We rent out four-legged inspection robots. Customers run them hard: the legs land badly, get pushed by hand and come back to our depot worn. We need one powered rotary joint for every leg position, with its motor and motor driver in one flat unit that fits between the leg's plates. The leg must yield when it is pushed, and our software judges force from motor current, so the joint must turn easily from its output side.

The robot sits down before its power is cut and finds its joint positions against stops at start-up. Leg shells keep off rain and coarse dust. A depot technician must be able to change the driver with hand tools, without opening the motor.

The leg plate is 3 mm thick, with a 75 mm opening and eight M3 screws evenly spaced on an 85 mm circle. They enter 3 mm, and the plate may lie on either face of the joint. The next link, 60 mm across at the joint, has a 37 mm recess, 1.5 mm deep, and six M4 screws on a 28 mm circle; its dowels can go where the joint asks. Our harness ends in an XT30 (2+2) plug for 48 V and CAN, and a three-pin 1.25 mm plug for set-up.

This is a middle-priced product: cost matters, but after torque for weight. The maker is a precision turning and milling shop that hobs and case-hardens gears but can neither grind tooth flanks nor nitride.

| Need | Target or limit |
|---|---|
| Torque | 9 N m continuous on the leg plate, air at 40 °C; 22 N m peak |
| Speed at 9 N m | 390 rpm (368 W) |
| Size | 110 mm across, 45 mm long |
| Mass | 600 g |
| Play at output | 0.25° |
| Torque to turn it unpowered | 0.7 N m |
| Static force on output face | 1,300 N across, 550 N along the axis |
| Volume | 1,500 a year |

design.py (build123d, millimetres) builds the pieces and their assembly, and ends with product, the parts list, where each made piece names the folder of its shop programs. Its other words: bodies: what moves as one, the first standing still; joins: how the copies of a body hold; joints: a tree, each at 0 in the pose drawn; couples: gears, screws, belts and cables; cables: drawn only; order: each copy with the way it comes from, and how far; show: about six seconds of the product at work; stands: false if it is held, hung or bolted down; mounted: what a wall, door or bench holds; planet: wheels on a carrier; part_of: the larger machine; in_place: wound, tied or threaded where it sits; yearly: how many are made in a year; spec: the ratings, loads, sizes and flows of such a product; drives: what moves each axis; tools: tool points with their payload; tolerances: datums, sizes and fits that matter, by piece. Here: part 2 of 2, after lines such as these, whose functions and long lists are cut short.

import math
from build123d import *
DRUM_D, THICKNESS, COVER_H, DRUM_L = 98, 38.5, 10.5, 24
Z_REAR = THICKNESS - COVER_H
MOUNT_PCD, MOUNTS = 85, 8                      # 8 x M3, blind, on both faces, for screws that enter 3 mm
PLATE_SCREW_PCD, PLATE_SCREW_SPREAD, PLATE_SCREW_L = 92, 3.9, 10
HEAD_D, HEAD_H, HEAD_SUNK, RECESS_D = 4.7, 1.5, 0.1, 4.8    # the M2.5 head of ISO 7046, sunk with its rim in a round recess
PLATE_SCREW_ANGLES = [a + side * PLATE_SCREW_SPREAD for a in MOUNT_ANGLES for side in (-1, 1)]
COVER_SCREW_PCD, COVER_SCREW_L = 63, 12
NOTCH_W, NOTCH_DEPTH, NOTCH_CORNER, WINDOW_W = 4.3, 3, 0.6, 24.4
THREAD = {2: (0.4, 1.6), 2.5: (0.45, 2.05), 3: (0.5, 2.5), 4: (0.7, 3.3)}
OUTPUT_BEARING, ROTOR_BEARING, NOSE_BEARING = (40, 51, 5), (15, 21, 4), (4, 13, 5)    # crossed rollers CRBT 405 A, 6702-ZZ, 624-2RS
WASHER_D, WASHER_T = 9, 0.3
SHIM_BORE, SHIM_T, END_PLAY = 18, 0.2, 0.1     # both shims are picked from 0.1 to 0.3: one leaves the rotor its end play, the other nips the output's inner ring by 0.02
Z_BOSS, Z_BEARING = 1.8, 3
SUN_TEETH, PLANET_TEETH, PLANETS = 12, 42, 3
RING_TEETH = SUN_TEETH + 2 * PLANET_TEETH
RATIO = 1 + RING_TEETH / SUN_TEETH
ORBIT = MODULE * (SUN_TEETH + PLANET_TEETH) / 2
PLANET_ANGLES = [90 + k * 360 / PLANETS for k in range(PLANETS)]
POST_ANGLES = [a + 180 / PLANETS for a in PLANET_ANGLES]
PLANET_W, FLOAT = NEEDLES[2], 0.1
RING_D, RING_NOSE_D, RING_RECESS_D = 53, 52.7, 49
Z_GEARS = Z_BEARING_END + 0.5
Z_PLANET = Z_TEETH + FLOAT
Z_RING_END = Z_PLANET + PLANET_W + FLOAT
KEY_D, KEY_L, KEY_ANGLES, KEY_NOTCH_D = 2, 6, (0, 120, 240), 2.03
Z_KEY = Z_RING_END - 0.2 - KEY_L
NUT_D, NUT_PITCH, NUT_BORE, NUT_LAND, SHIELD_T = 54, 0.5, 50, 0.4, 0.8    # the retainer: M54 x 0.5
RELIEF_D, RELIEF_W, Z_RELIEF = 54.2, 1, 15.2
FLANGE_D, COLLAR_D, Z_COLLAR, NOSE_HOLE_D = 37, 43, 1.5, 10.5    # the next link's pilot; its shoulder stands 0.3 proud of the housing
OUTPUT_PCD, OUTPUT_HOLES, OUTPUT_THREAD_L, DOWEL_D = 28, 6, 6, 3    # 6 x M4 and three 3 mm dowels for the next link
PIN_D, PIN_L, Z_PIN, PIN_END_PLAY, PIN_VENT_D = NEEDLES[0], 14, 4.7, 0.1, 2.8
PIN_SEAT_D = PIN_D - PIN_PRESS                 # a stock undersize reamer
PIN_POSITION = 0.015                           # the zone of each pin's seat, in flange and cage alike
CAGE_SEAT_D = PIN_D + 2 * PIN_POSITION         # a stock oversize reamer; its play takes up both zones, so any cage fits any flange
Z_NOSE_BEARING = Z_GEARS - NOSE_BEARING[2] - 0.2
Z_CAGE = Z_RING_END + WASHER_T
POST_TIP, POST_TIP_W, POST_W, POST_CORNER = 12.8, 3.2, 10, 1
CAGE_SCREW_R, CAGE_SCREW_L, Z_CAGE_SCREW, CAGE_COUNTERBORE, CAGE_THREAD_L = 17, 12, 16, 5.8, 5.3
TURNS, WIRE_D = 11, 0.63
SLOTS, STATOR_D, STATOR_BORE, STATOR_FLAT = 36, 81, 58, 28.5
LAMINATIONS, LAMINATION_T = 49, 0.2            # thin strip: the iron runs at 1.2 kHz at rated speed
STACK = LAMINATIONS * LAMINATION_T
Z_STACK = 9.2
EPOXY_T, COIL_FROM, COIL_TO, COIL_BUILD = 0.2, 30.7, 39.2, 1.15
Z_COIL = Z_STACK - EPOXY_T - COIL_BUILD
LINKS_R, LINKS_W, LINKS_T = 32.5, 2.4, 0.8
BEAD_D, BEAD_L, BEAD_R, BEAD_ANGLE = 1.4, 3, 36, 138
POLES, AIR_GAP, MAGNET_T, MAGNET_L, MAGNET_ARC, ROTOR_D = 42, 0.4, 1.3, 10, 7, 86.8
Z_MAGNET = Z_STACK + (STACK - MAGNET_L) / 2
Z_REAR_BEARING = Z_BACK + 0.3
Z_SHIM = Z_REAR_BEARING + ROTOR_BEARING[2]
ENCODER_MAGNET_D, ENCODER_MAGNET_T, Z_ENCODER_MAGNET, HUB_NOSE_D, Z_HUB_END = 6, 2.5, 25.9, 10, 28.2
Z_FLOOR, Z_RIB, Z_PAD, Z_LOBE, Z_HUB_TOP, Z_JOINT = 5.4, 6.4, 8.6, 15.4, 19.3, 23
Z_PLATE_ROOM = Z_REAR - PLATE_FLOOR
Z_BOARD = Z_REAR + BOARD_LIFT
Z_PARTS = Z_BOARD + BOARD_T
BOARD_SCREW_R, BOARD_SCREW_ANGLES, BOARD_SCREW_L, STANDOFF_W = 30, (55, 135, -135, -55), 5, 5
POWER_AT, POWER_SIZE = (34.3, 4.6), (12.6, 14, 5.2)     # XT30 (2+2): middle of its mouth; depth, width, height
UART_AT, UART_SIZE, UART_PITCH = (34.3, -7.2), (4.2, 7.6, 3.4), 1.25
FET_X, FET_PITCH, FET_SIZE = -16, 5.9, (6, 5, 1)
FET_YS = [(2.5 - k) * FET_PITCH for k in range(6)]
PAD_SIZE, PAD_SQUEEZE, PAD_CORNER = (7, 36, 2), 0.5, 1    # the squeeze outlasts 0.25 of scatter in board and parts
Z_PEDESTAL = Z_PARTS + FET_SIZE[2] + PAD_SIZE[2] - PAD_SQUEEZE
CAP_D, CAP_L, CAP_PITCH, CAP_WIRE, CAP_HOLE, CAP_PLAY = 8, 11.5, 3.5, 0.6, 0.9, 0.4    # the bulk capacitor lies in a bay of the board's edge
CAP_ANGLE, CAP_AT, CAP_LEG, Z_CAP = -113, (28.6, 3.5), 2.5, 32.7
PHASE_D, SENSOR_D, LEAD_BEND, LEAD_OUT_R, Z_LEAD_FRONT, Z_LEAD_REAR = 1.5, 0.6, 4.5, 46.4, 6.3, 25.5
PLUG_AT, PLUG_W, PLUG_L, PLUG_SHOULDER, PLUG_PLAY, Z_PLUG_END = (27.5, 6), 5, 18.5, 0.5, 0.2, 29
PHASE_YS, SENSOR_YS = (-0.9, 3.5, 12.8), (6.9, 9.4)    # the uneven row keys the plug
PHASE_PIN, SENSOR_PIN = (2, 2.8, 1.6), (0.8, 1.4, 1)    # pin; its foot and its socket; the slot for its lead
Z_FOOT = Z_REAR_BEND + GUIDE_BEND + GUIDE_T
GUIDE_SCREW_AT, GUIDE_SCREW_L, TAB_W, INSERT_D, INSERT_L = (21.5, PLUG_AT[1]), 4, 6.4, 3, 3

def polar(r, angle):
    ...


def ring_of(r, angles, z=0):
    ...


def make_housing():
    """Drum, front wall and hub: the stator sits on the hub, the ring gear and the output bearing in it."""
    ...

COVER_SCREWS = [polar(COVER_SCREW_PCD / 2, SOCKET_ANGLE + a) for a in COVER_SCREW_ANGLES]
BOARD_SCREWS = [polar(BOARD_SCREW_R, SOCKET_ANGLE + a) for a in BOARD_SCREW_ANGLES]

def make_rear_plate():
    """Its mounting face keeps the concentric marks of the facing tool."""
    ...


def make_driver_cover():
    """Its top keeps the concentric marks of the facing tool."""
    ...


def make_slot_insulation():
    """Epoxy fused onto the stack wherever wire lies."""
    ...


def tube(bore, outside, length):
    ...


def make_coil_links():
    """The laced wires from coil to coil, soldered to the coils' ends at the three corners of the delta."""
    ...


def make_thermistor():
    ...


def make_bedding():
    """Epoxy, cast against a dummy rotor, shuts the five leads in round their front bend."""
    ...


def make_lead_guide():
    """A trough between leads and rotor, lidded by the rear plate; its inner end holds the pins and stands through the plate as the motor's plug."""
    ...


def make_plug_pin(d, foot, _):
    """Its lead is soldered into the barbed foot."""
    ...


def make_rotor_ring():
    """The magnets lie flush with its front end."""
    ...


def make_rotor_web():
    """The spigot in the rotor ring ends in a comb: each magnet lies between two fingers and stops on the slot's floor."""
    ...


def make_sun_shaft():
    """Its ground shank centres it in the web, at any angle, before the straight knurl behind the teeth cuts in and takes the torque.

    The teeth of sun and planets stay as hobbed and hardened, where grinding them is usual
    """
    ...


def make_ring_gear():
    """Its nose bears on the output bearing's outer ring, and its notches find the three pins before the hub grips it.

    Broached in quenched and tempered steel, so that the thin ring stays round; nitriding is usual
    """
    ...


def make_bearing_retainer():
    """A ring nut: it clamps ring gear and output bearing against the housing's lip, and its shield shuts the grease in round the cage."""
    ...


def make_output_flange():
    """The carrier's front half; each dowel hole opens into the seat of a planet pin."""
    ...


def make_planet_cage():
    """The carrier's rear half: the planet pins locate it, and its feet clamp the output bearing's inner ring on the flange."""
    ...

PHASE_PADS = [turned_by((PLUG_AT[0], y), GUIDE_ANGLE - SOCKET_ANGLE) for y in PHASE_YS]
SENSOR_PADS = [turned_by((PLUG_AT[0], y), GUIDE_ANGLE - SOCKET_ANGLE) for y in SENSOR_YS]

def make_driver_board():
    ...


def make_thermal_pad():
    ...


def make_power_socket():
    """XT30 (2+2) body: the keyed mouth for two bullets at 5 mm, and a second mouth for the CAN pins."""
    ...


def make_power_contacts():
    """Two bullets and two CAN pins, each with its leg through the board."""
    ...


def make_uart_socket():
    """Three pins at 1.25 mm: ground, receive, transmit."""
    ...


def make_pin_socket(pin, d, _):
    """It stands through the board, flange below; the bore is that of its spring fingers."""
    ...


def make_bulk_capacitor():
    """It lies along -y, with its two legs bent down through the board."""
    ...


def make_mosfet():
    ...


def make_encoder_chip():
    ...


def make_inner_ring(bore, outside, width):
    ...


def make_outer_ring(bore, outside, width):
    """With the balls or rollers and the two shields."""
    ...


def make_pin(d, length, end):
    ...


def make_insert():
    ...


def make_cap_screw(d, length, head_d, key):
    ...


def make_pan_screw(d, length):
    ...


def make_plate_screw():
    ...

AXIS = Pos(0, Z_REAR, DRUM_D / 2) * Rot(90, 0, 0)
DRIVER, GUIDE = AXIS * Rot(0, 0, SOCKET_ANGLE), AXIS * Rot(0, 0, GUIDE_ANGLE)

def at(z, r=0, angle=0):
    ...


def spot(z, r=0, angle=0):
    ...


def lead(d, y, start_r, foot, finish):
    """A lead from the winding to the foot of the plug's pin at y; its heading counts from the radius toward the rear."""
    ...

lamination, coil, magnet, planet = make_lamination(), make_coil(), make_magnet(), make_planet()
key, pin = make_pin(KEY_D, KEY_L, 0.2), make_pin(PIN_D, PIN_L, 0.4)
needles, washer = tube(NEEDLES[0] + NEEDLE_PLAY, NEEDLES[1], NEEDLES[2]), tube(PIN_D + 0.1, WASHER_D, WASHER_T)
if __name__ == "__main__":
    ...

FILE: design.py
    plate_screw, cage_screw = make_plate_screw(), make_cap_screw(3, CAGE_SCREW_L, 5.5, 2.5)
    cover_screw, board_screw = make_cap_screw(2, COVER_SCREW_L, 3.8, 1.5), make_cap_screw(2, BOARD_SCREW_L, 3.8, 1.5)
    phase_pin, sensor_pin = make_plug_pin(*PHASE_PIN), make_plug_pin(*SENSOR_PIN)
    mosfet, phase_socket, sensor_socket = make_mosfet(), make_pin_socket(*PHASE_PIN), make_pin_socket(*SENSOR_PIN)
    assembly = Compound(children=[
        AXIS * make_housing(),  # Housing-1
        AXIS * make_rear_plate(),  # Rear plate-1
        DRIVER * make_driver_cover(),  # Driver cover-1
        *[at(Z_STACK + k * LAMINATION_T) * lamination for k in range(LAMINATIONS)],  # Stator lamination
        at(Z_STACK) * make_slot_insulation(),  # Slot insulation-1
        *[at(Z_STACK + STACK / 2, COIL_FROM, k * 360 / SLOTS) * coil for k in range(SLOTS)],  # Stator coil
        at(Z_COIL - LINKS_T) * make_coil_links(),  # Coil links-1
        at(Z_COIL, BEAD_R, BEAD_ANGLE) * make_thermistor(),  # Thermistor-1
        AXIS * make_bedding(),  # Lead bedding-1
        GUIDE * make_lead_guide(),  # Lead guide-1
        GUIDE * Pos(*GUIDE_SCREW_AT, Z_PLATE_ROOM) * make_insert(),  # Guide insert-1
        GUIDE * Pos(*GUIDE_SCREW_AT, Z_REAR) * make_pan_screw(2, GUIDE_SCREW_L),  # Guide screw-1
        *[GUIDE * Pos(PLUG_AT[0], y, Z_FOOT) * phase_pin for y in PHASE_YS],  # Phase pin
        *[GUIDE * Pos(PLUG_AT[0], y, Z_FOOT) * sensor_pin for y in SENSOR_YS],  # Sensor pin
        AXIS * make_rotor_web(),  # Rotor web-1
        AXIS * make_rotor_ring(),  # Rotor ring-1
        *[at(Z_MAGNET, 0, k * 360 / POLES) * magnet for k in range(POLES)],  # Rotor magnet
        at(Z_ENCODER_MAGNET) * make_pin(ENCODER_MAGNET_D, ENCODER_MAGNET_T, 0.15),  # Encoder magnet-1
        AXIS * make_sun_shaft(),  # Sun shaft-1
        *[at(Z_PLANET, ORBIT, a) * Rot(0, 0, 180 / PLANET_TEETH) * planet for a in PLANET_ANGLES],  # Planet
        AXIS * make_ring_gear(),  # Ring gear-1
        *[at(Z_KEY, RING_D / 2, a) * key for a in KEY_ANGLES],  # Ring gear pin
        AXIS * make_bearing_retainer(),  # Bearing retainer-1
        AXIS * make_output_flange(),  # Output flange-1
        AXIS * make_planet_cage(),  # Planet cage-1
        *[at(Z_PIN, ORBIT, a) * pin for a in PLANET_ANGLES],  # Planet pin
        *[at(Z_PLANET, ORBIT, a) * needles for a in PLANET_ANGLES],  # Needle bearing
        *[at(z, ORBIT, a) * washer for z in (Z_GEARS, Z_CAGE - WASHER_T) for a in PLANET_ANGLES],  # Thrust washer
        *[at(Z_CAGE_SCREW, CAGE_SCREW_R, a) * cage_screw for a in POST_ANGLES],  # Cage screw
        at(Z_BEARING) * make_inner_ring(*OUTPUT_BEARING),  # Output bearing inner-1
        at(Z_BEARING) * make_outer_ring(*OUTPUT_BEARING),  # Output bearing outer-1
        at(Z_BEARING - SHIM_T) * tube(OUTPUT_BEARING[0] + 0.1, COLLAR_D, SHIM_T),  # Bearing shim-1
        at(Z_REAR_BEARING) * make_inner_ring(*ROTOR_BEARING),  # Rotor bearing inner-1
        at(Z_REAR_BEARING) * make_outer_ring(*ROTOR_BEARING),  # Rotor bearing outer-1
        at(Z_NOSE_BEARING) * make_inner_ring(*NOSE_BEARING),  # Nose bearing inner-1
        at(Z_NOSE_BEARING) * make_outer_ring(*NOSE_BEARING),  # Nose bearing outer-1
        at(Z_SHIM) * tube(SHIM_BORE, ROTOR_BEARING[1] - 0.1, SHIM_T),  # Shim-1
        *[AXIS * Pos(p) * plate_screw for p in ring_of(PLATE_SCREW_PCD / 2, PLATE_SCREW_ANGLES, Z_REAR - HEAD_SUNK)],  # Plate screw
        DRIVER * Pos(0, 0, Z_BOARD) * make_driver_board(),  # Driver board-1
        DRIVER * Pos(*POWER_AT, Z_PARTS) * make_power_socket(),  # Power socket-1
        DRIVER * Pos(*POWER_AT, Z_PARTS) * make_power_contacts(),  # Power contacts-1
        DRIVER * Pos(*UART_AT, Z_PARTS) * make_uart_socket(),  # UART socket-1
        *[DRIVER * Pos(*p, Z_BOARD) * phase_socket for p in PHASE_PADS],  # Phase socket
        *[DRIVER * Pos(*p, Z_BOARD) * sensor_socket for p in SENSOR_PADS],  # Sensor socket
        DRIVER * Rot(0, 0, CAP_ANGLE) * Pos(*CAP_AT, Z_CAP) * make_bulk_capacitor(),  # Bulk capacitor-1
        *[DRIVER * Pos(FET_X, y, Z_PARTS) * mosfet for y in FET_YS],  # MOSFET
        DRIVER * Pos(0, 0, Z_BOARD) * make_encoder_chip(),  # Encoder chip-1
        DRIVER * Pos(FET_X, 0, Z_PEDESTAL - PAD_SIZE[2]) * make_thermal_pad(),  # Thermal pad-1
        *[AXIS * Pos(*p, Z_PARTS) * board_screw for p in BOARD_SCREWS],  # Board screw
        *[AXIS * Pos(*p, THICKNESS - NOTCH_DEPTH) * cover_screw for p in COVER_SCREWS],  # Cover screw
    ])


def copies(name, count, first=1):
    return [f"{name}-{k}" for k in range(first, first + count)]


def put(names, travel, way=None):
    return {"put": names if isinstance(names, list) else [names], "from": way or REARWARD, "travel": travel}


def pin_seats(d, z):
    """The planet pins' three seats in one half of the carrier, reamed in one set-up; each by a point on its wall."""
    return [{"at": [round(v, 3) for v in p], "size": "H7", "position": PIN_POSITION, "ra": 0.8} for p in ring_of(ORBIT + d / 2, PLANET_ANGLES, z)]


FLANGE_SEATS, CAGE_SEATS = pin_seats(PIN_SEAT_D, (Z_PIN + Z_GEARS) / 2), pin_seats(CAGE_SEAT_D, (Z_CAGE + Z_PIN + PIN_L) / 2)
POST_FOOT = [round(v, 3) for v in (*polar(POST_TIP + POST_CORNER, POST_ANGLES[0]), Z_GEARS)]    # where the cage seats on the flange
REARWARD, FORWARD = [0, -1, 0], [0, 1, 0]
ANODISED = "#47454a anodised aluminium"
STEEL = {"finish": "steel", "material": "bearing steel 100Cr6"}
CROSSED_ROLLERS = {"bought": "thin crossed roller bearing CRBT 405 A, 40 x 51 x 5, clearance C1, static rating 2520 N", **STEEL}
BEARING_6702 = {"bought": "thin-section ball bearing 6702-ZZ 15 x 21 x 4, clearance C3", **STEEL}
BEARING_624 = {"bought": "deep-groove ball bearing 624-2RS 4 x 13 x 5", **STEEL}
CONTACT = {"finish": "gold", "material": "brass"}
PLUG_PINS = copies("Phase pin", len(PHASE_YS)) + copies("Sensor pin", len(SENSOR_YS))
PIN_SOCKETS = copies("Phase socket", len(PHASE_YS)) + copies("Sensor socket", len(SENSOR_YS))
XT30 = "XT30PW (2+2) power and CAN socket, 30 A peak"
SHEETS, COILS, MAGNETS, FETS = copies("Stator lamination", LAMINATIONS), copies("Stator coil", SLOTS), copies("Rotor magnet", POLES), copies("MOSFET", len(FET_YS))

product = {
    "name": "Pancake robot joint actuator, 98 mm, 9:1",
    "yearly": 1500,
    "pieces": {
        "Housing": {"folder": "housing", "material": "aluminium 6061-T6", "finish": ANODISED,
                    "threads": [{"male": False, "d": NUT_D, "pitch": NUT_PITCH, "from": [0, 0, Z_HUB_TOP], "to": [0, 0, Z_RELIEF + RELIEF_W]}]},
        "Rear plate": {"folder": "rear_plate", "material": "aluminium 6061-T6", "finish": ANODISED},
        "Driver cover": {"folder": "driver_cover", "material": "aluminium 6061-T6", "finish": ANODISED},
        "Stator lamination": {"folder": "stator_lamination", "material": "electrical steel M270-35A", "finish": "steel"},
        "Rotor web": {"folder": "rotor_web", "material": "aluminium 7075-T6", "finish": "aluminium"},
        "Rotor ring": {"folder": "rotor_ring", "material": "mild steel S235", "finish": "zinc steel"},
        "Sun shaft": {"folder": "sun_shaft", "material": "case-hardening steel 16MnCr5", "finish": "steel"},
        "Planet": {"folder": "planet", "material": "case-hardening steel 16MnCr5", "finish": "steel"},
        "Ring gear": {"folder": "ring_gear", "material": "alloy steel 42CrMo4", "finish": "steel"},
        "Bearing retainer": {"folder": "bearing_retainer", "material": "aluminium 7075-T6", "finish": "aluminium",
                             "threads": [{"male": True, "d": NUT_D, "pitch": NUT_PITCH, "from": [0, 0, Z_RING_END], "to": [0, 0, Z_HUB_TOP]}]},
        "Output flange": {"folder": "output_flange", "material": "aluminium 7075-T6", "finish": ANODISED},
        "Planet cage": {"folder": "planet_cage", "material": "aluminium 7075-T6", "finish": "aluminium"},
        "Lead guide": {"folder": "lead_guide", "material": "PBT-GF30 V0", "finish": "black plastic"},
        "Driver board": {"folder": "driver_board", "material": "FR4", "finish": "#e3d391 plastic"},
        "Thermal pad": {"folder": "thermal_pad", "material": "silicone", "finish": "#7fa3c4 rubber"},
        "Slot insulation": {"bought": "epoxy resin for slot insulation, class H, 0.2 mm", "finish": "#2f7d4f plastic", "material": "epoxy resin", "grams": 2.5},
        "Stator coil": {"bought": f"enamelled copper wire {WIRE_D} mm, 200 C, {TURNS} turns", "finish": "copper", "material": "copper", "grams": 0.95},
        "Coil links": {"bought": f"enamelled copper wire {WIRE_D} mm, 200 C, laced", "finish": "copper", "material": "copper", "grams": 2},
        "Thermistor": {"bought": "NTC thermistor 10 kohm B3950", "finish": "black plastic", "material": "glass", "grams": 0.1},
        "Lead bedding": {"bought": "epoxy resin paste, class H", "finish": "grey plastic", "material": "epoxy resin", "grams": 0.7},
        "Guide insert": {"bought": f"INSERT M2x{INSERT_L}"},
        "Guide screw": {"bought": f"ISO7045 M2x{GUIDE_SCREW_L}"},
        "Phase pin": {"bought": "gold-plated contact pin 2 mm with barbed solder foot, 25 A", **CONTACT, "grams": 0.35},
        "Sensor pin": {"bought": "gold-plated contact pin 0.8 mm with barbed solder foot", **CONTACT, "grams": 0.08},
        "Phase socket": {"bought": "through-board receptacle for a 2 mm pin, 25 A", **CONTACT, "grams": 0.12},
        "Sensor socket": {"bought": "through-board receptacle for a 0.8 mm pin", **CONTACT, "grams": 0.04},
        "Bulk capacitor": {"bought": f"solid polymer electrolytic capacitor 56 uF 80 V, 30 mohm, 125 C, {CAP_D} x {CAP_L}", "finish": "black plastic", "material": "aluminium", "grams": 1},
        "Rotor magnet": {"bought": f"NdFeB N42SH arc magnet {MAGNET_L} x 5 x {MAGNET_T}, nickel plated", "finish": "nickel", "material": "NdFeB", "grams": 0.49},
        "Encoder magnet": {"bought": "NdFeB disc magnet 6 x 2.5, magnetised across", "finish": "nickel", "material": "NdFeB", "grams": 0.5},
        "Output bearing inner": {**CROSSED_ROLLERS, "grams": 9},
        "Output bearing outer": {**CROSSED_ROLLERS, "grams": 17.5},
        "Rotor bearing inner": {**BEARING_6702, "grams": 1.3},
        "Rotor bearing outer": {**BEARING_6702, "grams": 2.1},
        "Nose bearing inner": {**BEARING_624, "grams": 0.9},
        "Nose bearing outer": {**BEARING_624, "grams": 2.2},
        "Needle bearing": {"bought": "needle roller bearing K 4 x 7 x 7", **STEEL, "grams": 0.5},
        "Planet pin": {"bought": f"hardened and ground parallel pin {PIN_D} h6 x {PIN_L}, 60 HRC", **STEEL, "grams": 1.4},
        "Thrust washer": {"bought": "hardened thrust washer 4 x 9 x 0.3", "finish": "steel", "material": "spring steel", "grams": 0.1},
        "Ring gear pin": {"bought": f"ISO2338 {KEY_D}x{KEY_L}"},
        "Bearing shim": {"bought": f"precision shim ring {OUTPUT_BEARING[0]} x {COLLAR_D} x {SHIM_T}", "finish": "steel", "material": "spring steel", "grams": 0.3},
        "Shim": {"bought": f"precision shim ring {SHIM_BORE} x {ROTOR_BEARING[1]} x {SHIM_T}", "finish": "steel", "material": "spring steel", "grams": 0.1},
        "Plate screw": {"bought": f"countersunk hex socket screw M2.5 x {PLATE_SCREW_L}, head {HEAD_D} x {HEAD_H}", "finish": "blackened steel", "material": "steel", "grams": 0.4,
                        "threads": [{"male": True, "d": 2.5, "pitch": THREAD[2.5][0], "from": [0, 0, -HEAD_H], "to": [0, 0, -PLATE_SCREW_L]}]},
        "Cage screw": {"bought": f"ISO4762 M3x{CAGE_SCREW_L}", "finish": "blackened steel"},
        "Cover screw": {"bought": f"ISO4762 M2x{COVER_SCREW_L}", "finish": "blackened steel"},
        "Board screw": {"bought": f"ISO4762 M2x{BOARD_SCREW_L}", "finish": "blackened steel"},
        "Power socket": {"bought": XT30, "finish": "#2c2c34 plastic", "material": "PA6", "grams": 0.8},
        "Power contacts": {"bought": XT30, "finish": "gold", "material": "brass", "grams": 0.8},
        "UART socket": {"bought": "3-pin 1.25 mm side-entry socket", "finish": "white plastic", "material": "PA6", "grams": 0.2},
        "MOSFET": {"bought": "MOSFET BSC040N10NS5, 100 V 100 A, 0.3 W", "finish": "black plastic", "material": "epoxy", "grams": 0.1},
        "Encoder chip": {"bought": "magnetic encoder chip AS5047D, 14 bit", "finish": "black plastic", "material": "epoxy", "grams": 0.1},
    },
    "tolerances": {
        "Output flange": {"general": "ISO 2768-mK", "features": FLANGE_SEATS},
        "Planet cage": {"general": "ISO 2768-mK", "datums": [POST_FOOT, CAGE_SEATS[0]["at"], CAGE_SEATS[1]["at"]], "features": CAGE_SEATS},
    },
    "bodies": {
        "housing": ["Housing-1"],
        "output": ["Output flange-1", "Planet cage-1", "Output bearing inner-1", "Bearing shim-1", "Nose bearing outer-1",
                   *copies("Planet pin", PLANETS), *copies("Thrust washer", 2 * PLANETS), *copies("Cage screw", PLANETS)],
        "rotor": ["Rotor web-1", "Rotor ring-1", "Sun shaft-1", "Encoder magnet-1", "Nose bearing inner-1", "Rotor bearing inner-1", *MAGNETS],
        **{f"planet {k}": [f"Planet-{k}", f"Needle bearing-{k}"] for k in range(1, PLANETS + 1)},    # the needles' cage lags its planet
    },
    "joins": [
        ["Output bearing outer-1", "Housing-1", "press"], ["Ring gear-1", "Housing-1", "press"],    # both with retaining compound
        ["Bearing retainer-1", "Housing-1", "glue"],    # thread locker
        *[[key, side, "glue"] for key in copies("Ring gear pin", len(KEY_ANGLES)) for side in ("Housing-1", "Ring gear-1")],
        *[[sheet, below, "glue"] for sheet, below in zip(SHEETS[1:], SHEETS)], *[[sheet, "Housing-1", "glue"] for sheet in SHEETS],
        ["Slot insulation-1", SHEETS[0], "glue"],    # a powder fused onto the whole stack
        *[[coil, "Slot insulation-1", "glue"] for coil in COILS],    # wound tight and varnished
        ["Coil links-1", COILS[0], "solder"],    # each phase is one wire through twelve coils; only the delta's three corners are soldered
        ["Thermistor-1", COILS[round(BEAD_ANGLE * SLOTS / 360)], "glue"],
        ["Lead bedding-1", "Housing-1", "glue"], *[[part, "Lead guide-1", "press"] for part in ("Guide insert-1", *PLUG_PINS)],
        ["Output bearing inner-1", "Output flange-1", "glue"], ["Nose bearing outer-1", "Output flange-1", "press"],
        *[[pin, "Output flange-1", "press"] for pin in copies("Planet pin", PLANETS)],
        *[[screw, "Output flange-1", "glue"] for screw in copies("Cage screw", PLANETS)],    # thread locker, as on every other screw
        ["Sun shaft-1", "Rotor web-1", "press"], ["Rotor ring-1", "Rotor web-1", "glue"], ["Encoder magnet-1", "Rotor web-1", "glue"],
        *[[magnet, "Rotor ring-1", "glue"] for magnet in MAGNETS],
        ["Rotor bearing inner-1", "Rotor web-1", "glue"],    # retaining compound
        *[[part, "Driver board-1", "solder"] for part in ("Power contacts-1", "UART socket-1", "Encoder chip-1", "Bulk capacitor-1", *PIN_SOCKETS, *FETS)],
        ["Thermal pad-1", "Driver cover-1", "glue"],    # by its own tacky face
    ],
    "joints": [
        {"name": "output", "type": "hinge", "on": "housing", "moves": "output", "at": spot(Z_BEARING + OUTPUT_BEARING[2] / 2), "axis": FORWARD},
        {"name": "rotor", "type": "hinge", "on": "housing", "moves": "rotor", "at": spot(Z_REAR_BEARING + ROTOR_BEARING[2] / 2), "axis": FORWARD},
        *[{"name": f"planet {k}", "type": "hinge", "on": "output", "moves": f"planet {k}", "at": spot(Z_PLANET + PLANET_W / 2, ORBIT, a), "axis": FORWARD}
          for k, a in enumerate(PLANET_ANGLES, 1)],
    ],
    "couples": [
        *[{"follows": f"planet {k}", "drive": "output", "ratio": -RING_TEETH / PLANET_TEETH, "between": [f"Planet-{k}", "Ring gear-1"], "planet": True} for k in range(1, PLANETS + 1)],
        {"follows": "rotor", "drive": "output", "ratio": RATIO, "between": ["Sun shaft-1", "Planet-1"], "planet": True},
    ],
    "drives": [{"joint": "output", "by": [SHEETS[0], "Rotor ring-1"], "rated": 9, "peak": 22, "speed": 390 * 6, "brake": False}],
    "tools": [{"on": "Output flange-1", "at": spot(0), "payload_kg": 3.7}],    # carried on a 250 mm link, which is the robot's
    # Rails: 48 V from the robot through the XT30 bullets, 10 A rated and 25 A peak; 12 V, 0.3 A from the board's LM5164 for the gate
    #   drivers; 3.3 V, 0.2 A from its TPS562200 for the controller, the encoder, the current amplifiers and CAN.
    # Bus: the polymer capacitor and the ceramics share the ripple current; with a 54 V suppressor diode they hold the bus under 80 V when it is
    #   plugged in live. If the supply opens while the joint brakes, the controller's comparator shuts the bridges off at 58 V.
    # Motor: three half bridges on the board, through the plug's 2 mm pins and three 0.75 mm2 leads in etched PTFE to the corners of the delta.
    #   9 N m takes 10 A rms and 22 N m 24 A rms; at 48 V the output runs 530 rpm unloaded, and 390 rpm under load needs 39 V.
    # Thermistor: by its two leads and the plug's small pins to a filtered divider at the controller; a second one lies beside the MOSFETs.
    # Encoder: on the board, by SPI. Commands: the XT30's two CAN pins.
    # There is no brake, fan or stop button: the robot's own stop and fuse cut the 48 V.
    "cables": [*[lead(PHASE_D, y, LINKS_R, PHASE_PIN[1], f"{colour} plastic") for y, colour in zip(PHASE_YS, ("red", "yellow", "black"))],
               *[lead(SENSOR_D, y, BEAD_R, SENSOR_PIN[1], "white plastic") for y in SENSOR_YS]],
    "order": [
        {"put": ["Housing-1"]},
        put(["Output bearing outer-1", "Output bearing inner-1"], 30), put(copies("Ring gear pin", len(KEY_ANGLES)), 20),
        put("Ring gear-1", 25),    # into the housing at 110 C
        {"group": "stator", "steps": [
            {"put": SHEETS[:1]}, *[put(sheet, 5) for sheet in SHEETS[1:]], {"put": ["Slot insulation-1"], "in_place": "poured"},    # dipped hot in powder
            {"put": COILS, "in_place": "wound"}, {"put": ["Coil links-1"], "in_place": "tied"}, put("Thermistor-1", 5, FORWARD)]},
        put("@stator", 25), {"put": ["Lead bedding-1"], "in_place": "poured"},
        {"group": "flange", "steps": [
            {"put": ["Output flange-1"]}, put(["Nose bearing outer-1", "Nose bearing inner-1"], 10), put(copies("Planet pin", PLANETS), 10), put("Bearing shim-1", 20)]},
        put("@flange", 25, FORWARD),
        put(copies("Thrust washer", PLANETS), 20), put(copies("Needle bearing", PLANETS), 20), put(copies("Planet", PLANETS), 20),
        put(copies("Thrust washer", PLANETS, PLANETS + 1), 15),
        put("Planet cage-1", 25), put(copies("Cage screw", PLANETS), 25), put("Bearing retainer-1", 15),
        {"group": "rotor", "steps": [
            {"put": ["Rotor web-1"]}, put("Sun shaft-1", 15, FORWARD), put(["Rotor bearing outer-1", "Rotor bearing inner-1"], 10),
            put("Rotor ring-1", 20, FORWARD), put(MAGNETS, 20, FORWARD), put("Encoder magnet-1", 5)]},
        put("@rotor", 30),    # screwed to an arbor that is centred in the housing's skirt, lowered against the magnets' pull and turned until the sun meshes
        {"group": "guide", "steps": [{"put": ["Lead guide-1"]}, put("Guide insert-1", 5)]},
        put("@guide", 15), put(PLUG_PINS, 10),    # each pin draws its lead down into the open trough
        {"group": "rear plate", "steps": [{"put": ["Rear plate-1"]}, put("Shim-1", 10, FORWARD)]},
        put("@rear plate", 15), put(copies("Plate screw", len(PLATE_SCREW_ANGLES)), 15), put("Guide screw-1", 10),
        {"group": "driver", "steps": [
            {"put": ["Driver board-1"]}, put(["Encoder chip-1", *PIN_SOCKETS], 5, FORWARD), put([*FETS, "UART socket-1"], 5),
            put("Bulk capacitor-1", 10), put(["Power socket-1", "Power contacts-1"], 8)]},
        put("@driver", 10), put(copies("Board screw", len(BOARD_SCREWS)), 10),
        {"group": "cover", "steps": [{"put": ["Driver cover-1"]}, put("Thermal pad-1", 10, FORWARD)]},
        put("@cover", 15), put(copies("Cover screw", len(COVER_SCREWS)), 15),
    ],
    "show": [{"move": {"output": 60}, "seconds": 1}, {"move": {"output": -60}, "seconds": 1.5}, {"move": {"output": 360}, "seconds": 3.5, "steady": True}],
    "stands": False, "mounted": ["Housing-1"], "part_of": "legged robot",
    "spec": {"size": [DRUM_D, THICKNESS, DRUM_D], "grams": 490, "volts": 48, "watts": 368,
             "mates": [["Housing-1", f"PCD {MOUNT_PCD}"], ["Rear plate-1", f"PCD {MOUNT_PCD}"], ["Output flange-1", f"PCD {OUTPUT_PCD}"]],
             "loads": [{"joint": "output", "newton_metres": 22}, {"on": "Output flange-1", "newtons": 1300, "way": [0, 0, -1]},
                       {"on": "Output flange-1", "newtons": 550, "way": REARWARD}]},
}
